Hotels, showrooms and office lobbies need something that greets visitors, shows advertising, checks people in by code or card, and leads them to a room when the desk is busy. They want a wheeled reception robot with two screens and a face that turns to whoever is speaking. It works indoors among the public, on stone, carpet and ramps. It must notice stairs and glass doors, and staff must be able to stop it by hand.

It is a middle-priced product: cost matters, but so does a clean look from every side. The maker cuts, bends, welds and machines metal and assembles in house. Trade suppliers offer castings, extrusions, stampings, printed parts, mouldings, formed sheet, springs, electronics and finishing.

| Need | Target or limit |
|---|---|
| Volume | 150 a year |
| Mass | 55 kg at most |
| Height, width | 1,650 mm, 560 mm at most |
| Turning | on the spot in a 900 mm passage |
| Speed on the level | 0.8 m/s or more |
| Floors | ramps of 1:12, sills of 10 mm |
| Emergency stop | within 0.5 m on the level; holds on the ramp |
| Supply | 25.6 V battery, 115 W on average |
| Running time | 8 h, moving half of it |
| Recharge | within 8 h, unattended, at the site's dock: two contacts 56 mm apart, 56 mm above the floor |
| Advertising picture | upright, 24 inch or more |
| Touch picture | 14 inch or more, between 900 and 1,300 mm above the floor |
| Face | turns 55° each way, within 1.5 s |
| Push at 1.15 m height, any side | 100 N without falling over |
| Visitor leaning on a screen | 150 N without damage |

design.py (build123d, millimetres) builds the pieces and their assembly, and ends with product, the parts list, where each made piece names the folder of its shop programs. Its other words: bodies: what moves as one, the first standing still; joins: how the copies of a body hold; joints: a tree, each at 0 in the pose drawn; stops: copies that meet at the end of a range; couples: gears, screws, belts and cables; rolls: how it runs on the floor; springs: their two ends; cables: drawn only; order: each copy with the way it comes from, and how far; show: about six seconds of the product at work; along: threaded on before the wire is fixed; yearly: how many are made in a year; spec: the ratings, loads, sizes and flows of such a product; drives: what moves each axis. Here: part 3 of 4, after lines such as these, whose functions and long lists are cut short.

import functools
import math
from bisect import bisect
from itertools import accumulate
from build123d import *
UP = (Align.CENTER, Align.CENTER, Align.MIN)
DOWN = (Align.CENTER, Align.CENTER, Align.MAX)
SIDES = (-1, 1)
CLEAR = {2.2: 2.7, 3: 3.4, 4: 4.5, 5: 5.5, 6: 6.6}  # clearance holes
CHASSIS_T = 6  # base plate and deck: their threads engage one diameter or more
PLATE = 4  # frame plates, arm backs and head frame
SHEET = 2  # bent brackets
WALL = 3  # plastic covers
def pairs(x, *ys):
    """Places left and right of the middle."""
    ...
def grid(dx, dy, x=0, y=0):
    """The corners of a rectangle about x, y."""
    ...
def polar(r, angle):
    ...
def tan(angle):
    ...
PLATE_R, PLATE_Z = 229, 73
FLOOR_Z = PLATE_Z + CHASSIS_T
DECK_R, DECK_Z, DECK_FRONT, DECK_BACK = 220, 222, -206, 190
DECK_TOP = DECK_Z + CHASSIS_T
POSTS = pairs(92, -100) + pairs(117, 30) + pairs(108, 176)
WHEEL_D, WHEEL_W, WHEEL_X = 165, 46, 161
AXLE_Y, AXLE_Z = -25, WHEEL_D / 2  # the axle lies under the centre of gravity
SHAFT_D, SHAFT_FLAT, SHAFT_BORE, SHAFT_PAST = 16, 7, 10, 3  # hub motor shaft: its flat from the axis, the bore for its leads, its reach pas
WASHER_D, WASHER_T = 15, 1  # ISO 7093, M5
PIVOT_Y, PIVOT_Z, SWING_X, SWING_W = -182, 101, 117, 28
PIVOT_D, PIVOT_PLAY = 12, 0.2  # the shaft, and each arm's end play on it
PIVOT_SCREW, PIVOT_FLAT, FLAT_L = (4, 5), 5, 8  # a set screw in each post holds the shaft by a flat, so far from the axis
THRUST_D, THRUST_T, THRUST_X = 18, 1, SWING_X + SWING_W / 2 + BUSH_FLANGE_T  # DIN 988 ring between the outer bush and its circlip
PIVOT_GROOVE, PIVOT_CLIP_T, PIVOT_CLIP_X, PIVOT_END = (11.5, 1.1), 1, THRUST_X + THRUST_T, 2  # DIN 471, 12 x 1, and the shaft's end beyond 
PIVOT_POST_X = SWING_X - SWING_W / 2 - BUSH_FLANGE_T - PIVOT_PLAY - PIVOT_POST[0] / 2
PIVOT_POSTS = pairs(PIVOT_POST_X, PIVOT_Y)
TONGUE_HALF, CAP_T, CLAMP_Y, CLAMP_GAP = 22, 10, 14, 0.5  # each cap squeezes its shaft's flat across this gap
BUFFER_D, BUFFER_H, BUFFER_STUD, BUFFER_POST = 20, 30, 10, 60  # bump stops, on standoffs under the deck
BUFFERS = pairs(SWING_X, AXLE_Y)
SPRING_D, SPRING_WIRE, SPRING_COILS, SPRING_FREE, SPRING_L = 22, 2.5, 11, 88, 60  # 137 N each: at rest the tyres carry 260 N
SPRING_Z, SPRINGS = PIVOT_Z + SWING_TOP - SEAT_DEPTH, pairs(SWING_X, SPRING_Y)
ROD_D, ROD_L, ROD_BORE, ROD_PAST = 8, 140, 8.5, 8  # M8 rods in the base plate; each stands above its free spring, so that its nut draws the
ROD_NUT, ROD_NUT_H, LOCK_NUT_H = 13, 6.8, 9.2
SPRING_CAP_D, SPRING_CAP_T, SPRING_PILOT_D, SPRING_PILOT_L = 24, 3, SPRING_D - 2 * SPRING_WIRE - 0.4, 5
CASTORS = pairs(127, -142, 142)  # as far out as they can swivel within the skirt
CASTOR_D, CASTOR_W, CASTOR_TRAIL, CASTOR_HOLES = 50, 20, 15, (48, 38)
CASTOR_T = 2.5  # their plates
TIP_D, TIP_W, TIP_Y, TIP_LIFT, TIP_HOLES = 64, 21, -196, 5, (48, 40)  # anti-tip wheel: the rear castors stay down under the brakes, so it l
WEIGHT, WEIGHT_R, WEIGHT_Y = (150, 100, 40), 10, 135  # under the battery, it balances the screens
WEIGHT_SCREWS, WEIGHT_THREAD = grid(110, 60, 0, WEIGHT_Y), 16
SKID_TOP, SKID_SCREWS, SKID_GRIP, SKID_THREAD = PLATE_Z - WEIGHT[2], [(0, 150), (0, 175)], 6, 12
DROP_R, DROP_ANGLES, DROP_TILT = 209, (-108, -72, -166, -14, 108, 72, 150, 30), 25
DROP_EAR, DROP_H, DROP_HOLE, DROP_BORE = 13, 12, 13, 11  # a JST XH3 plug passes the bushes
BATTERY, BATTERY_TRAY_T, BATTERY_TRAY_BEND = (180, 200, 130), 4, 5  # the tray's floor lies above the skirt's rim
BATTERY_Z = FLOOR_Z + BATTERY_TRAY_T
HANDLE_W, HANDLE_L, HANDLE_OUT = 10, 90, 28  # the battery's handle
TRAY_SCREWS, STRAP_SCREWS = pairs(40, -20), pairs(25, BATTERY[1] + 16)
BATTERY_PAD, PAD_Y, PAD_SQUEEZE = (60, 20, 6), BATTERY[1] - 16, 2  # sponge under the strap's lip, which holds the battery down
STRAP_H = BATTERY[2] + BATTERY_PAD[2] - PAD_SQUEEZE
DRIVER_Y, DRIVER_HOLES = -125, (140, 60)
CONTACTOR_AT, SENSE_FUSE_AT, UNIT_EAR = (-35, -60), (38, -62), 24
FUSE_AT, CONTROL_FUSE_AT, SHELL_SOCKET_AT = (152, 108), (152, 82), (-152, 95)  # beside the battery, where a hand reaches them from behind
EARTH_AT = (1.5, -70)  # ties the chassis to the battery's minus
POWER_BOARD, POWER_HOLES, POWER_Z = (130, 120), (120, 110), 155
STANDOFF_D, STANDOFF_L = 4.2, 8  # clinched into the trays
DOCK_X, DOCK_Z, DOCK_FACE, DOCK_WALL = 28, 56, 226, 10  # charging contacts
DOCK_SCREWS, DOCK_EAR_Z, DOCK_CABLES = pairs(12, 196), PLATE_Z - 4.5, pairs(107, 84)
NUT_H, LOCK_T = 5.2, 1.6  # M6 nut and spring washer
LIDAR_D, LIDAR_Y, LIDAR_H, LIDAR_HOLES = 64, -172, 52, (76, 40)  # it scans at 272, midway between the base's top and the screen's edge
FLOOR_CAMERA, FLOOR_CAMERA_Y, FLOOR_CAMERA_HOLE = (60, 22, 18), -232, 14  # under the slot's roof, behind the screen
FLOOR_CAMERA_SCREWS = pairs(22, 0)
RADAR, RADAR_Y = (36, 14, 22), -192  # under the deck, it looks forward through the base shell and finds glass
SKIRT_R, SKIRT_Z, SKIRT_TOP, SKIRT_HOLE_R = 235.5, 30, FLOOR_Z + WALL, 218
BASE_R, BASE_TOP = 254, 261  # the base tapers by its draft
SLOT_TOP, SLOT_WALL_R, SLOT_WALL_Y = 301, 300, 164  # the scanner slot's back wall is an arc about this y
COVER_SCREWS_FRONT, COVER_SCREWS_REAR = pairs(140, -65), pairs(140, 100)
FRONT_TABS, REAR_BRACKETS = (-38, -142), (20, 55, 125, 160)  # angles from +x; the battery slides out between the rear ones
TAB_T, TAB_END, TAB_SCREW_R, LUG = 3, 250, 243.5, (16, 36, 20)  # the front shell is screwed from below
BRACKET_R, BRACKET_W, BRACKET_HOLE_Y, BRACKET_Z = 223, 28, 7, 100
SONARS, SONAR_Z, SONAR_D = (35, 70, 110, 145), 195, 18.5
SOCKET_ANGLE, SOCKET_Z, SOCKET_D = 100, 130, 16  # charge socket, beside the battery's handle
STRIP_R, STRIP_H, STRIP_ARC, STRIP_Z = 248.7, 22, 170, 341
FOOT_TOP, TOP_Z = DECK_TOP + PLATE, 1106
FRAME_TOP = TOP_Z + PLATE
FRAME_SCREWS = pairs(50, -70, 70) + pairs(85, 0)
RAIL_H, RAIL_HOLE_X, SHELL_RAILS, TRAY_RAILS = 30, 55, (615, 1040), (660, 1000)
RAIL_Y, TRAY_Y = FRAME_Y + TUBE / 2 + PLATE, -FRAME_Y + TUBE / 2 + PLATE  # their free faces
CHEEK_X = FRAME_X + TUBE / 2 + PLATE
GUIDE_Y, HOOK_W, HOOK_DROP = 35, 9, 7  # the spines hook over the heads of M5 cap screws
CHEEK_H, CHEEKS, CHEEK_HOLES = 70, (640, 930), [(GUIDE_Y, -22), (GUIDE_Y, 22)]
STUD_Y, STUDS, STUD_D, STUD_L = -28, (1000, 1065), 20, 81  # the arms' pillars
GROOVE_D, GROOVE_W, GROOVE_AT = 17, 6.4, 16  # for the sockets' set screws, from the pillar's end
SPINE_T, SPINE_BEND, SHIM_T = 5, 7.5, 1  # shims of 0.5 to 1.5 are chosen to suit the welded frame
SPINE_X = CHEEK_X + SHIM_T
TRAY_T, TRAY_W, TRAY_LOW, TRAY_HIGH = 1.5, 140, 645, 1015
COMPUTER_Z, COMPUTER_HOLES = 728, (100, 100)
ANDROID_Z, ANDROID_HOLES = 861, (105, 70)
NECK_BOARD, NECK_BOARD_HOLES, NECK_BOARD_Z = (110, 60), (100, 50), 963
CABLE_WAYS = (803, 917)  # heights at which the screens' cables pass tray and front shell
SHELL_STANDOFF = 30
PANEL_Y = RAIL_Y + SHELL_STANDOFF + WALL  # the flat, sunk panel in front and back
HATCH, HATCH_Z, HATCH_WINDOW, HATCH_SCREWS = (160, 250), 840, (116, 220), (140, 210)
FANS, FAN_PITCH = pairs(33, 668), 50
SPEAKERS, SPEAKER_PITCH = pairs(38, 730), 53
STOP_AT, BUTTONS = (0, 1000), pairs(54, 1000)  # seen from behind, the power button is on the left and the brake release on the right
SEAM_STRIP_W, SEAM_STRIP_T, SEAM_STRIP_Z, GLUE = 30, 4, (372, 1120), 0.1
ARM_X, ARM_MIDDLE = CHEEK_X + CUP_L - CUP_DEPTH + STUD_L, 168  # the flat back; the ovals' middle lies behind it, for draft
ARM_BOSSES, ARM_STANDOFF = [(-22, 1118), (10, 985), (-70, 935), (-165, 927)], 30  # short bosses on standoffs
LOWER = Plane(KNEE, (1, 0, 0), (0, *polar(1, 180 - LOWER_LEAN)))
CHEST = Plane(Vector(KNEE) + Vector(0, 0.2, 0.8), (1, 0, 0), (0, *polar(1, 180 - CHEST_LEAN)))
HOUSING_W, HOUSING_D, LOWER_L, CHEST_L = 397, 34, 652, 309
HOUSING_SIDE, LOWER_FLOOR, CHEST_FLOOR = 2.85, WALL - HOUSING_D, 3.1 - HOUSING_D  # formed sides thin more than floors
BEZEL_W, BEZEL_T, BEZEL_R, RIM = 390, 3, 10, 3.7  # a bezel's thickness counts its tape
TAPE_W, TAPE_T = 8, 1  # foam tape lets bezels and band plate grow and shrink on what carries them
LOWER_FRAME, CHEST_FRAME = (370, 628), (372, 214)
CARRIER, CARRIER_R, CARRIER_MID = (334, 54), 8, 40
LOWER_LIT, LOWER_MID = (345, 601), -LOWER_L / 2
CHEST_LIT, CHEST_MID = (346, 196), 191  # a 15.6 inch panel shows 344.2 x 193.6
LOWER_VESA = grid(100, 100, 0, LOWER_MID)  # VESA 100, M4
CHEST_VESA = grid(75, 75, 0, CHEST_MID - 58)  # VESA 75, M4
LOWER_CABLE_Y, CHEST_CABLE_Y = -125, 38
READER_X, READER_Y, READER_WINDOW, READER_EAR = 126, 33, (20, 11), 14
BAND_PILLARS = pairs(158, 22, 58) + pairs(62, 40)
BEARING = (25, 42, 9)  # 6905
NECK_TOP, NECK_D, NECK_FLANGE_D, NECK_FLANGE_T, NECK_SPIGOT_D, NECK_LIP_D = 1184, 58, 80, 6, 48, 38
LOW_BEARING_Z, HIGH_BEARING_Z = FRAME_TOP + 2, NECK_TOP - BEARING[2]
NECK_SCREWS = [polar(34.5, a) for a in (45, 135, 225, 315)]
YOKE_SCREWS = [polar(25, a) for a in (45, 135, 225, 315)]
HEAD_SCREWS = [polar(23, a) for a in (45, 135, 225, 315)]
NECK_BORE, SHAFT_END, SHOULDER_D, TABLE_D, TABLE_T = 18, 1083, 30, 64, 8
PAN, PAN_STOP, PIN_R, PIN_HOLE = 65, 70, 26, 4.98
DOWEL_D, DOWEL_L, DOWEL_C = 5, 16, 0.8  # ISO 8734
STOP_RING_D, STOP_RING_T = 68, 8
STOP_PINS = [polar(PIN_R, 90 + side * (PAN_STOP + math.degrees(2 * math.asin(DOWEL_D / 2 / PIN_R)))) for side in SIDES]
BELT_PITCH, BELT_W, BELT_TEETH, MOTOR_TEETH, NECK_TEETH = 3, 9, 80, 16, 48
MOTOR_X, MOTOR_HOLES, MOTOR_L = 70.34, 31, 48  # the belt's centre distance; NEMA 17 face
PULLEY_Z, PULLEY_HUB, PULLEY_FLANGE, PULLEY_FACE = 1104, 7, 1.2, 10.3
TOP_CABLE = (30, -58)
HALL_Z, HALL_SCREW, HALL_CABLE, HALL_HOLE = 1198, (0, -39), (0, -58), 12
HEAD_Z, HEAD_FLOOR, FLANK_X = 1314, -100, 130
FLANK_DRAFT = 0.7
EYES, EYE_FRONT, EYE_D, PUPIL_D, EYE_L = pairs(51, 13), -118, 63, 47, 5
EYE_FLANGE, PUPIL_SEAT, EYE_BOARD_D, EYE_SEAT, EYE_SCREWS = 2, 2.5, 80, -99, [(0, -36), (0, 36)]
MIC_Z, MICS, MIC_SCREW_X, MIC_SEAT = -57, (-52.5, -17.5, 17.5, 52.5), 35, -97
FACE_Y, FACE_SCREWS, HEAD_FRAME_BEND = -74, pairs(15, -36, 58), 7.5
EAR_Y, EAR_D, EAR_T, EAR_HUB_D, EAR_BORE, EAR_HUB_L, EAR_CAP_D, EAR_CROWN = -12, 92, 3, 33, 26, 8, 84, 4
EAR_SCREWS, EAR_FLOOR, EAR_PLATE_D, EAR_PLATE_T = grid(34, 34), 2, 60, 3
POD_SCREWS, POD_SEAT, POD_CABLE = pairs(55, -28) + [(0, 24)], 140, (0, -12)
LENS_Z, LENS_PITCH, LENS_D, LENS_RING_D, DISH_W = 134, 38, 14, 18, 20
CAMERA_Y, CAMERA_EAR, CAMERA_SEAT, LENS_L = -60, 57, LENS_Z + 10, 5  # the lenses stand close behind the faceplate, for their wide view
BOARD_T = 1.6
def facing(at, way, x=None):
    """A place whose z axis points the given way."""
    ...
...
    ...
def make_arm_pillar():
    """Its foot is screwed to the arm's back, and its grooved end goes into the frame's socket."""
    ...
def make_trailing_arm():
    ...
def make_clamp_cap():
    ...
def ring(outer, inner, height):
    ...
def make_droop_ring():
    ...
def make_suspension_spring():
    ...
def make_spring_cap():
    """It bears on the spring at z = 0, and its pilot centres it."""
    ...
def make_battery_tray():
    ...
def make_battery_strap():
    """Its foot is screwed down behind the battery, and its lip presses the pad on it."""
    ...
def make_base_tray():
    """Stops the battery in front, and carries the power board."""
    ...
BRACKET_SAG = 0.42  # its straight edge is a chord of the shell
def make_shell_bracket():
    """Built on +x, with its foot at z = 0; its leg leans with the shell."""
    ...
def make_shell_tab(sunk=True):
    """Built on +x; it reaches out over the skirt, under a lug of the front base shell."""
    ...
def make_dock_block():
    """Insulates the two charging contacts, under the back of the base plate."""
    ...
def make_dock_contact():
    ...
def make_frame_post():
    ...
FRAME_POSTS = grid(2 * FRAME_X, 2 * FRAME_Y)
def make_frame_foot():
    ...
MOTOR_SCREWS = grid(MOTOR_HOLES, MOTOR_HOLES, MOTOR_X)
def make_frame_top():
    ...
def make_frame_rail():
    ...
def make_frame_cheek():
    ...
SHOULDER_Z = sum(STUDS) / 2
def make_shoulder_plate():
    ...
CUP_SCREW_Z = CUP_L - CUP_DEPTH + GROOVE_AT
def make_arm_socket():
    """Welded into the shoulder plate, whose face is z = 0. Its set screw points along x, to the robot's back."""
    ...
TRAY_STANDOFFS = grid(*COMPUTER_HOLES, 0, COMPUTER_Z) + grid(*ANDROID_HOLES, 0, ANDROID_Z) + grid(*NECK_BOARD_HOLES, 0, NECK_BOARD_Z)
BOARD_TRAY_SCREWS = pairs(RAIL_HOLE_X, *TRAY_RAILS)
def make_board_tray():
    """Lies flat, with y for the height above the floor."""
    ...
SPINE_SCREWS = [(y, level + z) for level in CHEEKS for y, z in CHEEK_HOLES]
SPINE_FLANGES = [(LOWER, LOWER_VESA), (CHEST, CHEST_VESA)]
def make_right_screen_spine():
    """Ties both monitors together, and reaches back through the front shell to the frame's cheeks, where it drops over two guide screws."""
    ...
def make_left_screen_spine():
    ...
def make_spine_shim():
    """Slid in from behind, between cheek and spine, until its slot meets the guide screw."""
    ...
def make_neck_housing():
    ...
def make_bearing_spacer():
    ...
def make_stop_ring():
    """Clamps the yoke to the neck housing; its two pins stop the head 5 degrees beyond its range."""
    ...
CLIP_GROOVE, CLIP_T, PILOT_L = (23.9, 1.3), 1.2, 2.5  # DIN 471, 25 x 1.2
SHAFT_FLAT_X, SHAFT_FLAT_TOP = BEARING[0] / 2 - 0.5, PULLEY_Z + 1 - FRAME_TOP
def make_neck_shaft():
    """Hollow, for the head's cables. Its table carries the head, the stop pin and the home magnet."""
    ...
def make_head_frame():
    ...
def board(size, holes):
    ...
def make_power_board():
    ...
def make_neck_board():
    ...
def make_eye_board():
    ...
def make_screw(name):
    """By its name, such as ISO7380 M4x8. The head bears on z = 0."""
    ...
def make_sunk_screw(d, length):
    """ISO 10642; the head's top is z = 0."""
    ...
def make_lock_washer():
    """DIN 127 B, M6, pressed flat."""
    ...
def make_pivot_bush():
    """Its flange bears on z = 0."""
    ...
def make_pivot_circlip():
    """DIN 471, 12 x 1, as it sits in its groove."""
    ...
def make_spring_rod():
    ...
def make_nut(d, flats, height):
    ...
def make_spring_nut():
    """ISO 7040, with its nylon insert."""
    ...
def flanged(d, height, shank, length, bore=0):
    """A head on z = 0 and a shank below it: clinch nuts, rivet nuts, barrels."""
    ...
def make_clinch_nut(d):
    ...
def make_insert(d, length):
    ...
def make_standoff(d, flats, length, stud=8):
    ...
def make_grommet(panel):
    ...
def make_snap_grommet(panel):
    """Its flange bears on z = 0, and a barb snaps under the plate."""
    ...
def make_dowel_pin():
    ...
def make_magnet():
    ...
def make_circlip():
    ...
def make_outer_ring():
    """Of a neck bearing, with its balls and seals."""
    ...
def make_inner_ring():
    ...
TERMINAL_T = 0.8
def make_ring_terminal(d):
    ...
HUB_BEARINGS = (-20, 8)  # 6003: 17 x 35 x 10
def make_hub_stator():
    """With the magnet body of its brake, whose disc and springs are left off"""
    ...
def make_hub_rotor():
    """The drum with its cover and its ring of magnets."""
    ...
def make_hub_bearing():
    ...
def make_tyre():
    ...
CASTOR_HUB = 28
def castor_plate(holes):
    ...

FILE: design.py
def castor_legs(top, trail, axle, reach):
    """Two pressed legs and the axle bolt."""
    with BuildPart() as legs:
        with BuildSketch(Plane.YZ.offset(CASTOR_HUB / 2), Plane.YZ.offset(-CASTOR_HUB / 2 - 2)):
            Polygon((-reach, top), (-reach, top - 6), (trail - 5, axle - 4), (trail + 6.4, axle), (reach, top), align=None)
            with Locations((trail, axle)):
                Circle(6.4)
        extrude(amount=2)
        with Locations(facing((0, trail, axle), (1, 0, 0))):
            Cylinder(3, CASTOR_HUB + 10)
        with BuildSketch(Plane.YZ.offset(CASTOR_HUB / 2 + 2), Plane.YZ.offset(-CASTOR_HUB / 2 - 5)):
            with Locations((trail, axle)):
                RegularPolygon(5, 6, major_radius=False)
        extrude(amount=3)
    return legs.part


def make_castor_plate():
    with BuildPart() as plate:
        add(castor_plate(CASTOR_HOLES))
        Cylinder(18, 7, align=DOWN)  # upper race
        Cylinder(4, 14, align=DOWN)  # king pin
        with Locations((0, 0, -13.1)):
            Cylinder(7, 2, align=DOWN)
    return plate.part


def make_castor_fork():
    with BuildPart() as fork:
        with Locations((0, 0, -7.1)):
            Cylinder(20, 5.9, align=DOWN)
            Hole(4.1, 6)
        add(castor_legs(-11, CASTOR_TRAIL, CASTOR_D / 2 - PLATE_Z, 14))
    return fork.part


def castor_wheel(d, width):
    with BuildPart() as wheel:
        Cylinder(d / 2, width)
        fillet(wheel.edges().filter_by(GeomType.CIRCLE), 3)
        with Locations((0, 0, -width / 2), (0, 0, width / 2)):
            Cylinder(0.34 * d, 0.5 * width, mode=Mode.SUBTRACT)
        Cylinder(7, CASTOR_HUB - 0.4)
        Hole(3.1)
    return wheel.part


def make_castor_wheel():
    return castor_wheel(CASTOR_D, CASTOR_W)


TIP_AXLE = TIP_LIFT + TIP_D / 2


def make_tip_bracket():
    with BuildPart() as bracket:
        add(castor_plate(TIP_HOLES))
        add(castor_legs(-1, 0, TIP_AXLE - PLATE_Z, 20))
    return bracket.part


def make_tip_wheel():
    return castor_wheel(TIP_D, TIP_W)


def make_bump_stop():
    with BuildPart() as stop:
        Cylinder(BUFFER_D / 2, BUFFER_H, align=UP)
        fillet(stop.edges().sort_by(Axis.Z)[-1], 4)
        Cylinder(3, BUFFER_STUD, align=DOWN)
    return stop.part


# ---- Bought electrics; each stands on z = 0
def eared(size, holes, hole, ear=2, sockets=()):
    """A cased unit on a mounting flange, with its sockets (x, y, width, depth) standing 6 high on its lid."""
    with BuildPart() as unit:
        with BuildSketch():
            RectangleRounded(*size[:2], 3)
        extrude(amount=size[2])
        with BuildSketch():
            RectangleRounded(*(max(2 * max(abs(h[k]) for h in holes) + 2.5 * hole, min(size[k], 12)) for k in (0, 1)), hole)
            add(cut_holes([(hole, holes)]), mode=Mode.SUBTRACT)
        extrude(amount=ear)
        for x, y, width, depth in sockets:
            with Locations((x, y, size[2])):
                Box(width, depth, 6, align=UP)
    return unit.part


BATTERY_SOCKET, GAUGE_Z = (60, BATTERY[1] + 10, 125), 150  # at the back, where a hand reaches them


def make_battery():
    with BuildPart() as pack:
        Box(*BATTERY, align=(Align.CENTER, Align.MIN, Align.MIN))
        fillet(pack.edges(), 4)
        with Locations((BATTERY_SOCKET[0], BATTERY[1], BATTERY_SOCKET[2] - BATTERY_Z)):
            Box(11, 2 * (BATTERY_SOCKET[1] - BATTERY[1]), 22)  # XT90 socket
        with Locations((BATTERY_SOCKET[0], BATTERY[1], GAUGE_Z - BATTERY_Z)):
            Box(8, 2 * (BATTERY_SOCKET[1] - BATTERY[1]), 12)  # CAN socket
        with BuildSketch(Plane.YZ):
            with Locations((BATTERY[1], BATTERY[2] / 2)):
                RectangleRounded(2 * HANDLE_OUT, HANDLE_L, 11)
                RectangleRounded(2 * HANDLE_OUT - 12, HANDLE_L - 12, 5, mode=Mode.SUBTRACT)
        extrude(amount=HANDLE_W / 2, both=True)
    return pack.part


def make_battery_pad():
    """Drawn at its free thickness."""
    with BuildPart() as pad:
        Box(*BATTERY_PAD, align=DOWN)
    return pad.part


DRIVER_H, UNIT_H = 31, 30
DRIVER_SOCKETS = {"left": (-45, -22, 26, 14), "right": (45, -22, 26, 14), "supply": (0, 30, 24, 12), "can": (40, 30, 14, 10)}


def make_motor_driver():
    with BuildPart() as driver:
        add(eared((126, 97, DRIVER_H), grid(*DRIVER_HOLES), CLEAR[4], sockets=DRIVER_SOCKETS.values()))
        with Locations((0, -18, DRIVER_H)):
            with GridLocations(6, 0, 9, 1):
                Box(3, 52, 8, mode=Mode.SUBTRACT)  # fins
    return driver.part


def make_contactor():
    return eared((36, 30, UNIT_H), pairs(UNIT_EAR, 0), CLEAR[4], sockets=[(-11, -4, 8, 10), (11, -4, 8, 10), (0, 9, 9, 6)])


def make_fuse_holder():
    return eared((36, 22, UNIT_H), pairs(UNIT_EAR, 0), CLEAR[4], sockets=[(-12, 0, 8, 16), (12, 0, 8, 16)])


def make_shell_socket():
    """The rear base shell's leads end in one plug, which goes into the outer socket; the harness stays in the inner one."""
    return eared((36, 30, UNIT_H), pairs(UNIT_EAR, 0), CLEAR[4], sockets=[(-9, 0, 14, 26), (9, 0, 14, 26)])


def make_drop_sensor():
    """Its face is slanted toward +y."""
    with BuildPart() as sensor:
        add(eared((18, 12, DROP_H), pairs(DROP_EAR, 0), CLEAR[3]))
        face = Plane((0, 0, DROP_H - 3), (1, 0, 0), (0, *polar(1, 90 - DROP_TILT)))
        split(bisect_by=face, keep=Keep.BOTTOM)
        with Locations(face):
            with Locations(*pairs(4, 0)):
                Hole(2.5, 1.5)
    return sensor.part


def make_radar():
    return eared(RADAR, pairs(UNIT_EAR, 0), CLEAR[3])


def make_floor_camera():
    """Hangs from z = 0. It looks 22 to 67 degrees down, between screen and scoop, and sees the floor up to 0.8 m before the castors."""
    width, depth, height = FLOOR_CAMERA
    slant = height - 4
    with BuildPart() as camera:
        with BuildSketch(Plane.YZ):
            Polygon((depth / 2, 0), (-depth / 2, 0), (-depth / 2, slant - height), (slant - depth / 2, -height), (depth / 2, -height), align=None)
        extrude(amount=width / 2, both=True)
        with Locations(*[facing((x, (slant - depth) / 2, slant / 2 - height), (0, -1, -1)) for x in (-9, 9)]):
            Hole(4.5, 1)
        with Locations(*FLOOR_CAMERA_SCREWS):
            Hole(1.5, 6)
        Box(9, 3.5, 6, align=DOWN, mode=Mode.SUBTRACT)  # USB-C socket
    return camera.part

def make_sonar():
    """Its bezel bears on z = 0, and a barb snaps behind the shell."""
    with BuildPart() as sonar:
        add(flanged(22, 1.5, SONAR_D - 0.2, 16))
        with Locations((0, 0, -WALL - 0.4)):
            Cone(SONAR_D / 2 - 0.1, SONAR_D / 2 + 0.4, 4, align=DOWN)
    return sonar.part


def make_charge_socket():
    """Its flange bears on the inside of the shell, at z = 0."""
    with BuildPart() as socket:
        Cylinder(SOCKET_D / 2, 9, align=UP)
        Cylinder(9.5, 2.5, align=DOWN)
        Cylinder(7, 8, align=DOWN)
        with Locations((0, 0, 9)):
            Hole(6.3, 7)
        with Locations(*pairs(3, 0)):
            Cylinder(1.2, 7, align=UP)
    return socket.part


def make_lidar():
    with BuildPart() as lidar:
        add(eared((62, 62, 27), grid(*LIDAR_HOLES), CLEAR[3], 4))
        with Locations((0, 0, 27)):
            Cylinder(LIDAR_D / 2, LIDAR_H - 27, align=UP)
        fillet(lidar.edges().sort_by(Axis.Z)[-1], 5)
    return lidar.part


COMPUTER_H = 36


def make_computer():
    with BuildPart() as computer:
        add(eared((90, 112, COMPUTER_H), grid(*COMPUTER_HOLES), CLEAR[3], sockets=[(x, y, 16, 10) for x in (-30, 0, 30) for y in (-46, 46)]))
        with Locations((0, 0, COMPUTER_H)):
            with GridLocations(7, 0, 11, 1):
                Box(4, 70, 16, mode=Mode.SUBTRACT)
    return computer.part


ANDROID_SOCKETS = {"supply": (-40, -32), "lower": (-12, -32), "speaker 0": (8, -32), "speaker 1": (22, -32), "computer": (40, -32),
                   "chest": (-10, 32), "code": (-30, 32), "card": (10, 32), "mics": (40, 32), "neck": (48, 0), "touch": (-48, 0)}


def make_android_board():
    with BuildPart() as part:
        add(board([size + 10 for size in ANDROID_HOLES], ANDROID_HOLES))
        with Locations((0, 0, BOARD_T)):
            Box(40, 36, 3, align=UP)
            with GridLocations(4.2, 0, 10, 1):
                Box(1.6, 36, 12, align=UP)
            with Locations(*ANDROID_SOCKETS.values()):
                Box(11, 7, 6, align=UP)
    return part.part


def monitor(size, middle, box, vesa, floor):
    """An open-frame monitor in its housing's coordinates: a panel in a steel frame, and a box behind it."""
    with BuildPart() as part:
        with Locations((0, middle, -BEZEL_T)):
            Box(*size, 11, align=DOWN)
        with Locations((0, (vesa[0][1] + vesa[1][1]) / 2, floor)):
            Box(*box, -floor - BEZEL_T - 5, align=UP)
        with Locations(*[(x, y, floor) for x, y in vesa]):
            Cylinder(2, 10, align=UP, mode=Mode.SUBTRACT)
    return part.part


LOWER_BOX, CHEST_BOX = (220, 280), (220, 96)


def make_lower_monitor():
    return monitor(LOWER_FRAME, LOWER_MID, LOWER_BOX, LOWER_VESA, LOWER_FLOOR)


def make_chest_monitor():
    return monitor(CHEST_FRAME, CHEST_MID, CHEST_BOX, CHEST_VESA, CHEST_FLOOR)


def make_foam_tape(frame):
    """Four strips round a rectangle, drawn as one"""
    with BuildPart() as tape:
        with BuildSketch():
            Rectangle(*frame)
            Rectangle(frame[0] - 2 * TAPE_W, frame[1] - 2 * TAPE_W, mode=Mode.SUBTRACT)
        extrude(amount=TAPE_T)
    return tape.part


def make_panel(lit):
    with BuildPart() as panel:
        Box(*lit, BEZEL_T, align=DOWN)
    return panel.part


READER = (40, 26, 22)


def make_reader():
    """The code reader and the card reader have the same case."""
    with BuildPart() as reader:
        Box(*READER, align=UP)
        fillet(reader.edges().filter_by(Axis.Z), 3)
        with Locations(*pairs(READER_EAR, 0)):
            Cylinder(1.5, 7, align=UP, mode=Mode.SUBTRACT)
    return reader.part


def make_speaker():
    with BuildPart() as speaker:
        with BuildSketch():
            RectangleRounded(66, 66, 7)
            add(cut_holes([(3.6, grid(SPEAKER_PITCH, SPEAKER_PITCH))]), mode=Mode.SUBTRACT)
        extrude(amount=2)
        with BuildSketch(Plane.XZ):
            Polygon((0, 1), (30.5, 1), (30.5, 5), (20, 19), (22.5, 19), (22.5, 33), (0, 33), align=None)
        revolve(axis=Axis.Z)
        Cone(28.5, 8, 13, align=UP, mode=Mode.SUBTRACT)
    return speaker.part


def make_fan():
    with BuildPart() as fan:
        with BuildSketch():
            RectangleRounded(60, 60, 4)
            add(cut_holes([(57, [(0, 0)]), (3.8, grid(FAN_PITCH, FAN_PITCH))]), mode=Mode.SUBTRACT)
        extrude(amount=15)
        Cylinder(14.5, 14.5, align=UP)
        with PolarLocations(21.5, 3):
            Box(16, 3.5, 2, align=UP)
        with Locations((0, 0, 8.5)):
            with PolarLocations(20.5, 7):
                Box(13, 14, 1, rotation=(40, 0, 0))
    return fan.part


def make_stop_body():
    with BuildPart() as body:
        add(flanged(29.5, 11, 22, 13))
        Cylinder(9, 20, align=UP)
    return body.part


def make_stop_head():
    with BuildPart() as head:
        with Locations((0, 0, 20)):
            Cylinder(20, 19, align=UP)
        fillet(head.edges().sort_by(Axis.Z)[-1], 9)
    return head.part


def make_stop_contacts():
    with BuildPart() as contacts:
        with Locations((0, 0, -13)):
            Box(29.5, 29.5, 6, align=DOWN)
            with GridLocations(10, 0, 2, 1):
                Box(9.7, 38, 34, align=DOWN)
    return contacts.part


def make_camera():
    with BuildPart() as camera:
        with Locations((0, CAMERA_Y, LENS_Z)):
            Box(100, 22, 20)
        with BuildSketch(Plane.XY.offset(CAMERA_SEAT)):
            with Locations((0, CAMERA_Y)):
                SlotCenterToCenter(2 * CAMERA_EAR, 10)
            add(cut_holes([(CLEAR[3], pairs(CAMERA_EAR, CAMERA_Y))]), mode=Mode.SUBTRACT)
        extrude(amount=-2)
        with Locations(*[facing((k * LENS_PITCH, CAMERA_Y - 11, LENS_Z), (0, -1, 0)) for k in (-1, 0, 1)]):
            Cylinder(LENS_D / 2 + 1, LENS_L, align=UP)
    return camera.part


def make_mic_strip():
    """Each microphone listens through a port in the board, which seals on a sound tube."""
    with BuildPart() as strip:
        with BuildSketch():
            RectangleRounded(118, 12, 2)
            add(cut_holes([(CLEAR[2.2], pairs(MIC_SCREW_X, 0)), (1, [(x, 0) for x in MICS])]), mode=Mode.SUBTRACT)
        extrude(amount=BOARD_T)
        with Locations(*[(x, 0, BOARD_T) for x in MICS]):
            Box(4, 3, 1.2, align=UP)
        Box(10, 6, 7, align=UP)
    return strip.part


def make_home_sensor():
    with BuildPart() as sensor:
        with BuildSketch():
            with Locations((0, 5)):
                RectangleRounded(10, 24, 2)
            Circle(CLEAR[3] / 2, mode=Mode.SUBTRACT)
        extrude(amount=3)
        with Locations((0, -PIN_R - HALL_SCREW[1], 0)):
            Box(8, 7, 6, align=UP)
    return sensor.part


# ---- Pan drive
def make_stepper():
    """Its face is z = 0 and its shaft points down."""
    with BuildPart() as motor:
        Box(42.3, 42.3, MOTOR_L, align=UP)
        chamfer(motor.edges().filter_by(Axis.Z), 4.5)
        Cylinder(11, 2, align=DOWN)
        Cylinder(2.55, 30, mode=Mode.SUBTRACT)
        with Locations(*grid(MOTOR_HOLES, MOTOR_HOLES)):
            Cylinder(1.5, 4.5, align=UP, mode=Mode.SUBTRACT)
        with Locations((0, -23, MOTOR_L - 5)):
            Box(16, 6, 7)
    return motor.part


def make_stepper_shaft():
    with BuildPart() as shaft:
        with Locations((0, 0, 14.9)):
            Cylinder(2.5, 38.9, align=DOWN)
        with Locations((-2, 0, -7)):
            Box(2, 6, 20, align=(Align.MAX, Align.CENTER, Align.MAX), mode=Mode.SUBTRACT)
    return shaft.part


def pitch_radius(teeth):
    return teeth * BELT_PITCH / (2 * math.pi)


def belt_point(s, out):
    """The point s along the belt's pitch line, clockwise from the top of the neck pulley, and out from that line."""
    big, small = pitch_radius(NECK_TEETH), pitch_radius(MOTOR_TEETH)
    a = math.asin((big - small) / MOTOR_X)
    run = MOTOR_X * math.cos(a)
    if s < run:
        return (big + out) * math.sin(a) + s * math.cos(a), (big + out) * math.cos(a) - s * math.sin(a)
    s -= run
    if s < small * (math.pi - 2 * a):
        t = math.pi / 2 - a - s / small
        return MOTOR_X + (small + out) * math.cos(t), (small + out) * math.sin(t)
    s -= small * (math.pi - 2 * a)
    if s < run:
        return MOTOR_X + (small + out) * math.sin(a) - s * math.cos(a), -(small + out) * math.cos(a) - s * math.sin(a)
    t = a - math.pi / 2 - (s - run) / big
    return (big + out) * math.cos(t), (big + out) * math.sin(t)


BELT_LAND, BELT_BACK = 0.38, 0.8  # HTD 3M, inside and outside the pitch line


def make_belt():
    tooth = [(-1, 0), (-0.75, 0.7), (-0.3, 1.1), (0.3, 1.1), (0.75, 0.7), (1, 0)]
    with BuildPart() as belt:
        with BuildSketch():
            Circle(pitch_radius(NECK_TEETH) + BELT_BACK)
            with Locations((MOTOR_X, 0)):
                Circle(pitch_radius(MOTOR_TEETH) + BELT_BACK)
            make_hull()
            Polygon(*[belt_point((k + 0.5) * BELT_PITCH + u, -BELT_LAND - v) for k in range(BELT_TEETH) for u, v in tooth][::-1], align=None, mode=Mode.SUBTRACT)
        extrude(amount=BELT_W / 2, both=True)
    return belt.part


def pulley(teeth, bore, hub, phase):
    """The hub's end is z = 0, and the teeth hang below it. A set screw points along -x."""
    r = pitch_radius(teeth) - BELT_LAND - 0.02
    with BuildPart() as part:
        Cylinder(hub / 2, PULLEY_HUB, align=DOWN)
        with Locations((0, 0, -PULLEY_HUB), (0, 0, -PULLEY_HUB - PULLEY_FLANGE - PULLEY_FACE)):
            Cylinder(r + 1.8, PULLEY_FLANGE, align=DOWN)
        with BuildSketch(Plane.XY.offset(-PULLEY_HUB - PULLEY_FLANGE)):
            Circle(r)
            with PolarLocations(r - 0.2, teeth, phase):
                Circle(1.08, mode=Mode.SUBTRACT)
        extrude(amount=-PULLEY_FACE)
        Hole(bore / 2)
        with Locations(facing((0, 0, -PULLEY_HUB / 2), (-1, 0, 0))):
            Cylinder(1.5, hub, align=UP, mode=Mode.SUBTRACT)
    return part.part


def tooth_angle(k, x):
    u, v = belt_point((k + 0.5) * BELT_PITCH, 0)
    return math.degrees(math.atan2(v, u - x))


def make_neck_pulley():
    return pulley(NECK_TEETH, BEARING[0], 36, tooth_angle(BELT_TEETH - 5, 0))


def make_motor_pulley():
    return pulley(MOTOR_TEETH, 5, 13, tooth_angle(26, MOTOR_X))


def make_set_screw(d, length):
    with BuildPart() as screw:
        Cylinder(d / 2, length, align=DOWN)
        with BuildSketch():
            RegularPolygon(d / 4, 6, major_radius=False)
        extrude(amount=-d / 2, mode=Mode.SUBTRACT)
    return screw.part


# ---- Where the copies stand
FRONT, BACK, ABOVE, BELOW = (0, -1, 0), (0, 1, 0), (0, 0, 1), (0, 0, -1)
ACROSS = (1, 0, 0)


def upright(spots, z):
    return [Pos(x, y, z) for x, y in spots]


def inverted(spots, z):
    return [Pos(x, y, z) * Rot(180, 0, 0) for x, y in spots]


def on_wall(spots, y, way):
    return [facing((x, y, z), way, ACROSS) for x, z in spots]


def within(place, places):
    return [place * p for p in places]


HEAD, LOWER_SCREEN, CHEST_SCREEN = Pos(0, 0, HEAD_Z), LOWER.location, CHEST.location
BOARD_TRAY = facing((0, TRAY_Y, 0), BACK, (-1, 0, 0))
POWER = facing((0, -STANDOFF_L, POWER_Z), FRONT, ACROSS)
COMPUTER, ANDROID, NECK = (BOARD_TRAY * Pos(0, z, STANDOFF_L) for z in (COMPUTER_Z, ANDROID_Z, NECK_BOARD_Z))
HUBS = [facing((side * WHEEL_X, AXLE_Y, AXLE_Z), (side, 0, 0), (0, side, 0)) for side in SIDES]
CAP_Z = AXLE_Z - SHAFT_FLAT - CAP_T
DROP_PLACES = [Rot(0, 0, a) * Pos(DROP_R, 0, PLATE_Z) * Rot(0, 0, 90) * Rot(180, 0, 0) for a in DROP_ANGLES]
CASTOR_AXLES = [(x, y + CASTOR_TRAIL, CASTOR_D / 2) for x, y in CASTORS]
CONTACTS = pairs(DOCK_X, DOCK_Z)
LUG_Y = DOCK_FACE - DOCK_WALL - NUT_H  # each ring terminal lies between two nuts, so that no plastic carries its pressure
COVER_SCREWS = COVER_SCREWS_FRONT + COVER_SCREWS_REAR
PANEL_IN = PANEL_Y - WALL
HATCH_NUTS = grid(*HATCH_SCREWS, 0, HATCH_Z)
RELEASE, BUTTON = BUTTONS
TABS = [Rot(0, 0, a) for a in FRONT_TABS]
SEAM_SCREWS = within(Rot(0, 0, 180), mirrored(seam_places(), Plane.YZ))
BEARINGS_Z = (LOW_BEARING_Z, HIGH_BEARING_Z)
BELT_Z, SET_SCREW_Z = PULLEY_Z - PULLEY_HUB - PULLEY_FLANGE - PULLEY_FACE / 2, PULLEY_Z - PULLEY_HUB / 2
TABLE_TOP = HEAD_Z + HEAD_FLOOR
EYE_BOARD_Y = EYE_SEAT + BOARD_T


def on_sides(x, spots, way=1):
    """Places on both flanks that face out, or with way = -1 in."""
    return [facing((side * x, y, z), (side * way, 0, 0), BACK) for side in SIDES for y, z in spots]


def cheek_places(levels, outside=CHEEK_X, t=PLATE):
    return [facing((side * (outside - t / 2) - t / 2, 0, z), ACROSS, BACK) for side in SIDES for z in levels]


ARM_STUDS = [(STUD_Y, z) for z in STUDS]


def copies(piece, places):
    return [place * piece for place in places]


if __name__ == "__main__":
    assembly = Compound(children=[
        Pos(0, 0, PLATE_Z) * make_base_plate(),  # Base plate-1
        *copies(make_deck_post(), upright(POSTS, FLOOR_Z)),  # Deck post
        *copies(make_pivot_post(), upright(PIVOT_POSTS, FLOOR_Z)),  # Pivot post
        *copies(make_screw("ISO7380 M6x16"), inverted(POSTS + PIVOT_POSTS, PLATE_Z) + upright(POSTS + PIVOT_POSTS, DECK_TOP)),  # Post screw
        Pos(0, WEIGHT_Y, PLATE_Z) * make_counterweight(),  # Counterweight-1
        *copies(make_sunk_screw(6, 20), upright(WEIGHT_SCREWS, FLOOR_Z)),  # Counterweight screw
        Pos() * make_rear_skid(),  # Rear skid-1
        *copies(make_screw("ISO7380 M5x16"), inverted(SKID_SCREWS, SKID_TOP - SKID_GRIP)),  # Skid screw
        *copies(make_castor_plate(), upright(CASTORS, PLATE_Z)),  # Castor plate
        *copies(make_castor_fork(), upright(CASTORS, PLATE_Z)),  # Castor fork
        *copies(make_castor_wheel(), [facing(at, ACROSS) for at in CASTOR_AXLES]),  # Castor wheel
        Pos(0, TIP_Y, PLATE_Z) * make_tip_bracket(),  # Anti-tip bracket-1
        facing((0, TIP_Y, TIP_AXLE), ACROSS) * make_tip_wheel(),  # Anti-tip wheel-1
        *copies(make_screw("ISO7380 M5x8"), inverted(CASTOR_SCREWS, PLATE_Z - CASTOR_T)),  # Castor screw
        *copies(make_drop_sensor(), DROP_PLACES),  # Drop sensor
        *copies(make_screw("ISO7380 M3x6"), inverted(DROP_SCREWS, PLATE_Z - 2)),  # Sensor screw
        *copies(flanged(DROP_HOLE + 3, 1, DROP_HOLE + 0.08, 5, DROP_BORE), upright(DROP_CABLES, FLOOR_Z)),  # Sensor bush
        Pos() * make_dock_block(),  # Dock block-1
        *copies(make_screw("ISO7380 M4x10"), inverted(DOCK_SCREWS, DOCK_EAR_Z)),  # Dock screw
        *copies(make_dock_contact(), on_wall(CONTACTS, DOCK_FACE, BACK)),  # Dock contact
        *copies(make_ring_terminal(6), [facing((x, LUG_Y, z), FRONT, (0, 0, x)) for x, z in CONTACTS]),  # Ring terminal
        *copies(make_lock_washer(), on_wall(CONTACTS, LUG_Y - TERMINAL_T, FRONT)),  # Contact washer
        *copies(make_nut(6, 10, NUT_H), on_wall(CONTACTS, LUG_Y + NUT_H, FRONT) + on_wall(CONTACTS, LUG_Y - TERMINAL_T - LOCK_T, FRONT)),  # Contact nut
        facing((0, DOCK_FACE, DOCK_Z), BACK) * flanged(11, 8, 10.1, 14),  # Infrared receiver-1
        Pos() * make_skirt(),  # Skirt-1
        *copies(make_shell_bracket(), [Rot(0, 0, a) * Pos(0, 0, SKIRT_TOP) for a in REAR_BRACKETS]),  # Shell bracket
        *copies(make_shell_tab(), [tab * Pos(0, 0, SKIRT_TOP) for tab in TABS]),  # Shell tab
        *copies(make_clinch_nut(4), [on_base(a, BRACKET_Z) * Pos(0, 0, -WALL - BRACKET_SAG - SHEET) * Rot(180, 0, 0) for a in REAR_BRACKETS]),  # Bracket nut
        *copies(make_screw("ISO7380 M4x10"), upright(bracket_holes()[:4], SKIRT_TOP + TAB_T) + upright(bracket_holes()[4:], SKIRT_TOP + SHEET)),  # Bracket screw
        *copies(make_droop_ring(), upright(SPRINGS, FLOOR_Z)),  # Droop ring
        *copies(make_pivot_bush(), [Pos(side * SWING_X, 0, 0) * flank for side in SIDES for flank in on_sides(SWING_W / 2, [(PIVOT_Y, PIVOT_Z)])]),  # Pivot bush
        facing((0, PIVOT_Y, PIVOT_Z), ACROSS, ABOVE) * make_pivot_shaft(),  # Pivot shaft-1
        *copies(make_set_screw(*PIVOT_SCREW), on_wall(pairs(PIVOT_POST_X, PIVOT_Z), PIVOT_Y - PIVOT_FLAT - PIVOT_SCREW[1], FRONT)),  # Pivot set screw
        *copies(ring(THRUST_D, PIVOT_D, THRUST_T), on_sides(THRUST_X, [(PIVOT_Y, PIVOT_Z)])),  # Pivot washer
        *copies(make_pivot_circlip(), on_sides(PIVOT_CLIP_X, [(PIVOT_Y, PIVOT_Z)])),  # Pivot circlip
        *copies(make_trailing_arm(), upright(pairs(SWING_X, PIVOT_Y), PIVOT_Z)),  # Trailing arm
        *copies(make_clamp_cap(), upright(pairs(SWING_X, AXLE_Y), CAP_Z)),  # Clamp cap
        *copies(make_screw("ISO4762 M6x25"), inverted(grid(2 * SWING_X, 2 * CLAMP_Y, 0, AXLE_Y), CAP_Z)),  # Clamp screw
        *copies(make_hub_stator(), HUBS),  # Hub motor stator
        *copies(make_hub_rotor(), HUBS),  # Hub motor rotor
        *copies(make_hub_bearing(), [hub * Pos(0, 0, z) for hub in HUBS for z in HUB_BEARINGS]),  # Hub motor bearing
        *copies(make_tyre(), HUBS),  # Tyre
        *copies(make_spring_rod(), upright(SPRINGS, PLATE_Z - ROD_PAST + ROD_L)),  # Spring rod
        *copies(make_nut(ROD_D, ROD_NUT, ROD_NUT_H), inverted(SPRINGS, PLATE_Z)),  # Rod nut
        *copies(make_suspension_spring(), upright(SPRINGS, SPRING_Z)),  # Suspension spring
        *copies(make_spring_cap(), upright(SPRINGS, SPRING_Z + SPRING_L)),  # Spring cap
        *copies(make_spring_nut(), upright(SPRINGS, SPRING_Z + SPRING_L + SPRING_CAP_T)),  # Spring nut
        Pos(0, 0, FLOOR_Z) * make_battery_tray(),  # Battery tray-1
        Pos(0, 0, BATTERY_Z) * make_base_tray(),  # Base tray-1
        Pos(0, 0, BATTERY_Z) * make_battery(),  # Battery-1
        Pos(0, 0, BATTERY_Z) * make_battery_strap(),  # Battery strap-1
        Pos(0, PAD_Y, BATTERY_Z + STRAP_H) * make_battery_pad(),  # Battery pad-1
        *copies(make_screw("ISO7380 M4x12"), upright(TRAY_SCREWS + STRAP_SCREWS, BATTERY_Z + SHEET)),  # Battery tray screw
        POWER * make_power_board(),  # Power board-1
        *copies(ring(STANDOFF_D, 3, STANDOFF_L), within(POWER, upright(grid(*POWER_HOLES), -STANDOFF_L)) + within(BOARD_TRAY, upright(TRAY_STANDOFFS, 0))),  # Board standoff
        *copies(make_screw("ISO7380 M3x6"), within(POWER, upright(grid(*POWER_HOLES), BOARD_T)) + within(COMPUTER, upright(grid(*COMPUTER_HOLES), 2)) + within(BOARD_TRAY, upright(TRAY_STANDOFFS[4:], STANDOFF_L + BOARD_T))),  # Board screw
        Pos(0, DRIVER_Y, FLOOR_Z) * make_motor_driver(),  # Motor driver-1
        Pos(*CONTACTOR_AT, FLOOR_Z) * make_contactor(),  # Contactor-1
        Pos(*FUSE_AT, FLOOR_Z) * make_fuse_holder(),  # Main fuse-1
        Pos(*CONTROL_FUSE_AT, FLOOR_Z) * make_fuse_holder(),  # Control fuse-1
        Pos(*SENSE_FUSE_AT, FLOOR_Z) * make_fuse_holder(),  # Sense fuse-1
        Pos(*SHELL_SOCKET_AT, FLOOR_Z) * make_shell_socket(),  # Shell socket-1
        *copies(make_screw("ISO7380 M4x6"), upright(DRIVER_SCREWS + UNIT_SCREWS, FLOOR_Z + 2)),  # Driver screw
        Pos(*EARTH_AT, FLOOR_Z) * Rot(0, 0, 180) * make_ring_terminal(4),  # Earth terminal-1
        Pos(*EARTH_AT, FLOOR_Z + TERMINAL_T) * make_screw("ISO7380 M4x6"),  # Earth screw-1
        Pos(0, 0, DECK_Z) * make_deck(),  # Deck-1
        *copies(make_clinch_nut(6), inverted(FRAME_SCREWS, DECK_Z)),  # Deck nut
        *copies(make_standoff(6, 10, BUFFER_POST, BUFFER_STUD), inverted(BUFFERS, DECK_Z)),  # Bump standoff
        *copies(make_bump_stop(), inverted(BUFFERS, DECK_Z - BUFFER_POST)),  # Bump stop
        Pos(0, RADAR_Y, DECK_Z) * Rot(180, 0, 0) * make_radar(),  # Radar-1
        *copies(make_screw("ISO7380 M3x6"), inverted(RADAR_SCREWS, DECK_Z - 2)),  # Radar screw
        Pos(0, LIDAR_Y, DECK_TOP) * make_lidar(),  # Lidar-1
        *copies(make_screw("ISO7380 M3x10"), upright(LIDAR_SCREWS, DECK_TOP + 4)),  # Lidar screw
        *copies(make_cover_standoff(), upright(COVER_SCREWS, DECK_TOP)),  # Cover standoff
        *copies(make_screw("ISO7380 M5x16"), inverted(COVER_SCREWS, DECK_Z)),  # Standoff screw
        Pos(0, 0, DECK_TOP) * make_frame_foot(),  # Frame foot-1
        *copies(make_frame_post(), upright(FRAME_POSTS, FOOT_TOP)),  # Frame post
        Pos(0, 0, TOP_Z) * make_frame_top(),  # Frame top-1
        *copies(make_frame_rail(), [facing((0, y - PLATE / 2, z), BACK, ACROSS) for y, levels in ((PLATE / 2 - RAIL_Y, SHELL_RAILS), (RAIL_Y - PLATE / 2, SHELL_RAILS), (TRAY_Y - PLATE / 2, TRAY_RAILS)) for z in levels]),  # Frame rail
        *copies(make_frame_cheek(), cheek_places(CHEEKS)),  # Frame cheek
        *copies(make_shoulder_plate(), cheek_places([SHOULDER_Z])),  # Shoulder plate
        *copies(make_arm_socket(), on_sides(CHEEK_X, ARM_STUDS)),  # Arm socket
        *copies(make_screw("ISO4762 M5x6"), on_sides(CHEEK_X, [(GUIDE_Y, z) for z in CHEEKS])),  # Guide screw
        *copies(make_screw("ISO4762 M6x16"), upright(FRAME_SCREWS, FOOT_TOP)),  # Frame screw
        Pos() * make_front_base_shell(),  # Front base shell-1
        *copies(make_shell_lug(), TABS),  # Shell lug
        *copies(make_insert(4, 8), [tab * Pos(TAB_SCREW_R, 0, SKIRT_TOP + TAB_T) * Rot(180, 0, 0) for tab in TABS]),  # Lug insert
        *copies(make_sunk_screw(4, 10), [tab * Pos(TAB_SCREW_R, 0, SKIRT_TOP) * Rot(180, 0, 0) for tab in TABS]),  # Lug screw
        Pos() * make_rear_base_shell(),  # Rear base shell-1
        *copies(make_screw("ISO7380 M4x8"), [on_base(a, BRACKET_Z) for a in REAR_BRACKETS]),  # Base shell screw
        *copies(make_sonar(), [on_base(a, SONAR_Z) for a in SONARS]),  # Sonar
        on_base(SOCKET_ANGLE, SOCKET_Z) * Pos(0, 0, -WALL - 0.2) * make_charge_socket(),  # Charge socket-1
        on_base(SOCKET_ANGLE, SOCKET_Z) * make_nut(SOCKET_D, 18, 2),  # Charge socket nut-1
        Pos() * make_base_cover(),  # Base cover-1
        *copies(make_rim_strip(), [Rot(0, 0, a - STRIP_ARC / 2) * Pos(0, 0, STRIP_Z) for a in (-90, 90)]),  # Rim strip
        *copies(ring(WASHER_D, 5.3, WASHER_T), upright(COVER_SCREWS, BASE_TOP + WALL)),  # Cover washer
        *copies(make_screw("ISO7380 M5x12"), upright(COVER_SCREWS, BASE_TOP + WALL + WASHER_T)),  # Cover screw
        Pos(0, FLOOR_CAMERA_Y, SLOT_TOP) * make_floor_camera(),  # Floor camera-1
        *copies(make_screw("ISO7380 M3x8"), upright(ROOF_SCREWS, SLOT_TOP + WALL)),  # Floor camera screw
        Pos(0, 0, FRAME_TOP) * make_neck_housing(),  # Neck housing-1
        *copies(make_screw("ISO4762 M4x10"), upright(NECK_SCREWS, FRAME_TOP + NECK_FLANGE_T)),  # Neck screw
        *copies(make_outer_ring(), [Pos(0, 0, z) for z in BEARINGS_Z]),  # Neck bearing outer ring
        *copies(make_inner_ring(), [Pos(0, 0, z) for z in BEARINGS_Z]),  # Neck bearing inner ring
        Pos(0, 0, LOW_BEARING_Z + BEARING[2]) * make_bearing_spacer(),  # Bearing spacer-1

        Pos() * make_shoulder_yoke(),  # Shoulder yoke-1
        Pos(0, 0, YOKE_TOP) * make_stop_ring(),  # Stop ring-1
        *copies(make_screw("ISO7380 M3x16"), upright(YOKE_SCREWS, YOKE_TOP + STOP_RING_T)),  # Yoke screw
        Pos(*HALL_SCREW, HALL_Z) * make_home_sensor(),  # Home sensor-1
        Pos(*HALL_SCREW, HALL_Z + 3) * make_screw("TAPPING 2.9x9.5"),  # Home sensor screw-1
        Pos(0, 0, FRAME_TOP) * make_neck_shaft(),  # Neck shaft-1
        *copies(make_dowel_pin(), [Pos(0, PIN_R, TABLE_TOP - DOWEL_L), *upright(STOP_PINS, YOKE_TOP + 1)]),  # Stop pin
        Pos(0, -PIN_R, TABLE_TOP - TABLE_T) * make_magnet(),  # Home magnet-1
        Pos(0, 0, LOW_BEARING_Z - CLIP_T) * make_circlip(),  # Circlip-1
        Pos(0, 0, PULLEY_Z) * make_neck_pulley(),  # Neck pulley-1
        Pos(MOTOR_X, 0, PULLEY_Z) * make_motor_pulley(),  # Motor pulley-1
        *copies(make_set_screw(3, 4), [facing((x - 4, 0, SET_SCREW_Z), (-1, 0, 0)) for x in (-SHAFT_FLAT_X, MOTOR_X - 2)]),  # Set screw
        Pos(0, 0, BELT_Z) * make_belt(),  # Belt-1
        Pos(MOTOR_X, 0, FRAME_TOP) * make_stepper(),  # Pan motor-1
        Pos(MOTOR_X, 0, FRAME_TOP) * make_stepper_shaft(),  # Pan motor shaft-1
        *copies(make_screw("ISO7380 M3x8"), inverted(MOTOR_SCREWS, TOP_Z)),  # Pan motor screw
        *copies(make_standoff(4, 7, SHELL_STANDOFF), on_wall(SHELL_SCREWS, -RAIL_Y, FRONT) + on_wall(SHELL_SCREWS, RAIL_Y, BACK)),  # Torso standoff
        Pos() * make_front_torso_shell(),  # Front torso shell-1
        Rot(0, 0, 180) * make_rear_torso_shell(),  # Rear torso shell-1
        *copies(make_screw("ISO7380 M4x10"), on_wall(SHELL_SCREWS, -PANEL_Y, FRONT) + on_wall(SHELL_SCREWS, PANEL_Y, BACK)),  # Torso screw
        *copies(make_seam_strip(), [Rot(0, 0, 180), Rot()]),  # Seam strip
        *copies(make_insert(3, SEAM_STRIP_T), [place * Pos(0, 0, -WALL - GLUE) for place in SEAM_SCREWS]),  # Seam insert
        *copies(make_screw("ISO7380 M3x8"), SEAM_SCREWS),  # Seam screw
        *copies(make_speaker(), on_wall(SPEAKERS, -PANEL_IN, BACK)),  # Speaker
        *copies(make_screw("ISO7380 M3x8"), on_wall(SPEAKER_SCREWS, -PANEL_Y, FRONT)),  # Speaker screw
        *copies(make_nut(3, 5.5, 2.4), on_wall(SPEAKER_SCREWS, 2 - PANEL_IN, BACK)),  # Speaker nut
        *copies(make_grommet(WALL), on_wall([(0, z) for z in CABLE_WAYS], -PANEL_Y, FRONT) + [screen * Pos(0, y, WALL - HOUSING_D) for screen, y in ((LOWER_SCREEN, LOWER_CABLE_Y), (CHEST_SCREEN, CHEST_CABLE_Y))]),  # Grommet
        *copies(make_snap_grommet(CHASSIS_T), [*upright(DOCK_CABLES, FLOOR_Z), Pos(*LIDAR_CABLE, DECK_TOP)]),  # Chassis grommet
        *copies(make_snap_grommet(PLATE), [Pos(*TOP_CABLE, FRAME_TOP), HEAD * facing((0, FACE_Y + PLATE, MIC_Z), BACK)]),  # Plate grommet
        *copies(flanged(22, 1, NECK_BORE + 0.08, 12, 16), inverted([(0, 0)], SHAFT_END) + [Pos(0, 0, TABLE_TOP + PILOT_L)]),  # Cable bush
        *copies(make_fan(), on_wall(FANS, PANEL_IN, FRONT)),  # Fan
        *copies(make_screw("TAPPING 4.8x9.5"), on_wall(FAN_SCREWS, PANEL_Y, BACK)),  # Fan screw
        *copies(make_stop_body(), on_wall([STOP_AT], PANEL_Y, BACK)),  # Stop button body
        *copies(make_stop_head(), on_wall([STOP_AT], PANEL_Y, BACK)),  # Stop button head
        *copies(ring(29, 22, 6), on_wall([STOP_AT], PANEL_IN, FRONT)),  # Stop button nut
        *copies(make_stop_contacts(), on_wall([STOP_AT], PANEL_Y, BACK)),  # Stop button contacts
        *copies(flanged(22, 2, 19, 30), on_wall([BUTTON], PANEL_Y, BACK)),  # Power button
        *copies(make_nut(19, 22, 3), on_wall([BUTTON], PANEL_IN, FRONT)),  # Power button nut
        *copies(flanged(22, 2, 19, 30), on_wall([RELEASE], PANEL_Y, BACK)),  # Release button
        *copies(make_nut(19, 22, 3), on_wall([RELEASE], PANEL_IN, FRONT)),  # Release button nut
        *copies(flanged(9, 1, 6, 10, 4), on_wall(HATCH_NUTS, PANEL_Y, BACK)),  # Rivet nut
        facing((0, PANEL_Y + 1, HATCH_Z), BACK, (-1, 0, 0)) * make_service_hatch(),  # Service hatch-1
        *copies(make_screw("ISO7380 M4x16"), on_wall(HATCH_NUTS, PANEL_Y + 1 + WALL, BACK)),  # Hatch screw
        Pos() * make_left_arm(),  # Left arm-1
        Pos() * make_right_arm(),  # Right arm-1
        *copies(make_arm_back(), [facing((x, 0, 0), ACROSS, BACK) for x in (-ARM_SEAM, ARM_X)]),  # Arm back
        *copies(make_arm_pillar(), on_sides(ARM_X, ARM_STUDS, -1)),  # Arm pillar
        *copies(make_screw("ISO7380 M6x16"), on_sides(ARM_SEAM, ARM_STUDS)),  # Arm back screw
        *copies(make_insert(3, 6), on_sides(ARM_SEAM + ARM_STANDOFF, ARM_BOSSES, -1)),  # Arm insert
        *copies(make_standoff(3, 5.5, ARM_STANDOFF), on_sides(ARM_SEAM + ARM_STANDOFF, ARM_BOSSES, -1)),  # Arm standoff
        *copies(make_screw("ISO7380 M3x10"), on_sides(ARM_X, ARM_BOSSES, -1)),  # Arm shell screw
        *copies(make_set_screw(6, 8), on_wall([(side * (CHEEK_X + CUP_SCREW_Z), z) for side in SIDES for z in STUDS], STUD_Y + GROOVE_D / 2 + 8, BACK)),  # Arm screw
        LOWER_SCREEN * make_lower_screen_housing(),  # Lower screen housing-1
        LOWER_SCREEN * make_lower_monitor(),  # Lower monitor-1
        LOWER_SCREEN * Pos(0, LOWER_MID) * make_panel(LOWER_LIT),  # Lower monitor glass-1
        LOWER_SCREEN * Pos(0, LOWER_MID, -BEZEL_T) * make_foam_tape(LOWER_FRAME),  # Lower bezel tape-1
        LOWER_SCREEN * make_lower_bezel(),  # Lower bezel-1
        CHEST_SCREEN * make_chest_housing(),  # Chest housing-1
        CHEST_SCREEN * make_chest_monitor(),  # Chest monitor-1
        CHEST_SCREEN * Pos(0, CHEST_MID) * make_panel(CHEST_LIT),  # Chest monitor glass-1
        CHEST_SCREEN * Pos(0, CHEST_MID, -BEZEL_T) * make_foam_tape(CHEST_FRAME),  # Chest bezel tape-1
        CHEST_SCREEN * make_chest_bezel(),  # Chest bezel-1
        CHEST_SCREEN * Pos(READER_X, READER_Y, CHEST_FLOOR) * make_reader(),  # Code reader-1
        CHEST_SCREEN * Pos(-READER_X, READER_Y, CHEST_FLOOR) * make_reader(),  # Card reader-1
        *copies(make_screw("ISO7380 M3x8"), within(CHEST_SCREEN, inverted(READER_SCREWS, -HOUSING_D))),  # Reader screw
        CHEST_SCREEN * make_band_carrier(),  # Band carrier-1
        *copies(make_screw("TAPPING 2.9x9.5"), within(CHEST_SCREEN, inverted(BAND_PILLARS, -HOUSING_D))),  # Band screw
        CHEST_SCREEN * Pos(0, CARRIER_MID, -BEZEL_T - TAPE_T) * make_foam_tape((CARRIER[0] - 2 * CARRIER_R, CARRIER[1])),  # Band tape-1
        CHEST_SCREEN * make_band_plate(),  # Band plate-1
        CHEST_SCREEN * Pos(READER_X, READER_Y) * make_reader_window(),  # Reader window-1
        Pos() * make_left_screen_spine(),  # Left screen spine-1
        Pos() * make_right_screen_spine(),  # Right screen spine-1
        *copies(make_screw("ISO7380 M4x16"), [place for plane, holes in SPINE_FLANGES for place in within(plane.location, inverted(holes, -HOUSING_D - SPINE_T))]),  # Monitor screw
        *copies(make_spine_shim(), cheek_places(CHEEKS, SPINE_X, SHIM_T)),  # Spine shim
        *copies(make_screw("ISO7380 M4x10"), on_sides(SPINE_X + SPINE_T, SPINE_SCREWS)),  # Spine screw
        BOARD_TRAY * make_board_tray(),  # Board tray-1
        *copies(make_grommet(TRAY_T), within(BOARD_TRAY, upright([(0, z) for z in CABLE_WAYS], TRAY_T))),  # Tray grommet
        *copies(make_screw("ISO7380 M4x6"), within(BOARD_TRAY, upright(BOARD_TRAY_SCREWS, TRAY_T))),  # Board tray screw
        COMPUTER * make_computer(),  # Navigation computer-1
        ANDROID * make_android_board(),  # Screen computer-1
        NECK * make_neck_board(),  # Neck board-1
        HEAD * make_lower_head_shell(),  # Lower head shell-1
        HEAD * make_head_frame(),  # Head frame-1
        *copies(make_screw("ISO4762 M4x14"), upright(HEAD_SCREWS, TABLE_TOP + WALL + PLATE)),  # Head screw
        HEAD * make_visor(),  # Visor-1
        *copies(make_insert(3, 6), within(HEAD, on_wall(FACE_SCREWS, FACE_Y, BACK))),  # Visor insert
        *copies(make_screw("ISO7380 M3x10"), within(HEAD, on_wall(FACE_SCREWS, FACE_Y + PLATE, BACK))),  # Visor screw
        *copies(make_eye_ring(), within(HEAD, on_wall(EYES, EYE_FRONT, FRONT))),  # Eye ring
        *copies(make_pupil(), within(HEAD, on_wall(EYES, EYE_FRONT, FRONT))),  # Pupil
        *copies(make_eye_board(), within(HEAD, on_wall(EYES, EYE_BOARD_Y, FRONT))),  # Eye board
        HEAD * facing((0, MIC_SEAT, MIC_Z), BACK, ACROSS) * make_mic_strip(),  # Microphone array-1
        *copies(make_screw("TAPPING 2.2x6.5"), within(HEAD, on_wall([(x, z + v) for x, z in EYES for _, v in EYE_SCREWS], EYE_BOARD_Y, BACK) + on_wall(pairs(MIC_SCREW_X, MIC_Z), MIC_SEAT + BOARD_T, BACK))),  # Eye screw
        HEAD * make_upper_head_shell(),  # Upper head shell-1
        HEAD * make_camera_pod(),  # Camera pod-1
        HEAD * make_pod_faceplate(),  # Pod faceplate-1
        HEAD * make_camera(),  # Camera-1
        *copies(make_screw("TAPPING 2.9x9.5"), within(HEAD, inverted(pairs(CAMERA_EAR, CAMERA_Y), CAMERA_SEAT - 2))),  # Camera screw
        *copies(make_screw("TAPPING 2.9x9.5"), within(HEAD, inverted(POD_SCREWS, POD_SEAT - TOWER_WALL))),  # Pod screw
        *copies(make_ear_ring(), within(HEAD, ear_places([(0, 0)]))),  # Ear ring
        *copies(make_ear_plate(), [HEAD * place * Pos(0, 0, -WALL - EAR_PLATE_T - EAR_PLATE_D / 2 * tan(FLANK_DRAFT)) for place in ear_places([(0, 0)])]),  # Ear plate
        *copies(make_screw("ISO7380 M3x10"), [HEAD * place * Pos(0, 0, EAR_FLOOR) for place in ear_places(EAR_SCREWS)]),  # Ear screw
        *copies(make_ear_cap(), [HEAD * place * Pos(0, 0, EAR_T) for place in ear_places([(0, 0)])]),  # Ear cap
    ])


# ---- The pieces
WHITE, DARK, BLACK, LIT = "#f4f4f4", "#2b2b2d", "#161616", "#b9c6e2 plastic"


def made(material, finish, *names):
    return {name: {"folder": name.lower().replace(" ", "_"), "material": material, "finish": finish} for name in names}


def standard(size, *names):
    return {name: {"bought": size} for name in names}


def unit(name, finish, grams, *threads, **more):
    return {"bought": name, "finish": finish, "grams": grams, **({"threads": list(threads)} if threads else {}), **more}


COARSE = {3: 0.5, 4: 0.7, 5: 0.8, 6: 1, 8: 1.25}


def thread(male, d, start, end, at=(0, 0), pitch=None):
    return {"male": male, "d": d, "pitch": pitch or COARSE[d], "from": [*at, start], "to": [*at, end]}


def standoff(d, length, grams, stud=8):
    return unit(f"male-female hexagon standoff M{d} x {length} + {stud}, brass", "brass", grams, thread(True, d, 0, -stud), thread(False, d, length, length - stud - 2), material="brass C360")


def vesa_threads(holes, floor):
    return [thread(False, 4, floor, floor + 10, at) for at in holes]


def set_screw_thread(bore, hub):
    return {"male": False, "d": 3, "pitch": COARSE[3], "from": [-hub / 2, 0, -PULLEY_HUB / 2], "to": [-bore / 2, 0, -PULLEY_HUB / 2]}


HUB_MOTOR = "brushless hub motor 6.5 inch, 24 V 150 W, 4 N m rated, 10 N m peak, Hall sensors and 4096-count encoder, spring-applied brake of 4 N m, 24 V 5 W held open by its economiser, rubber tyre"
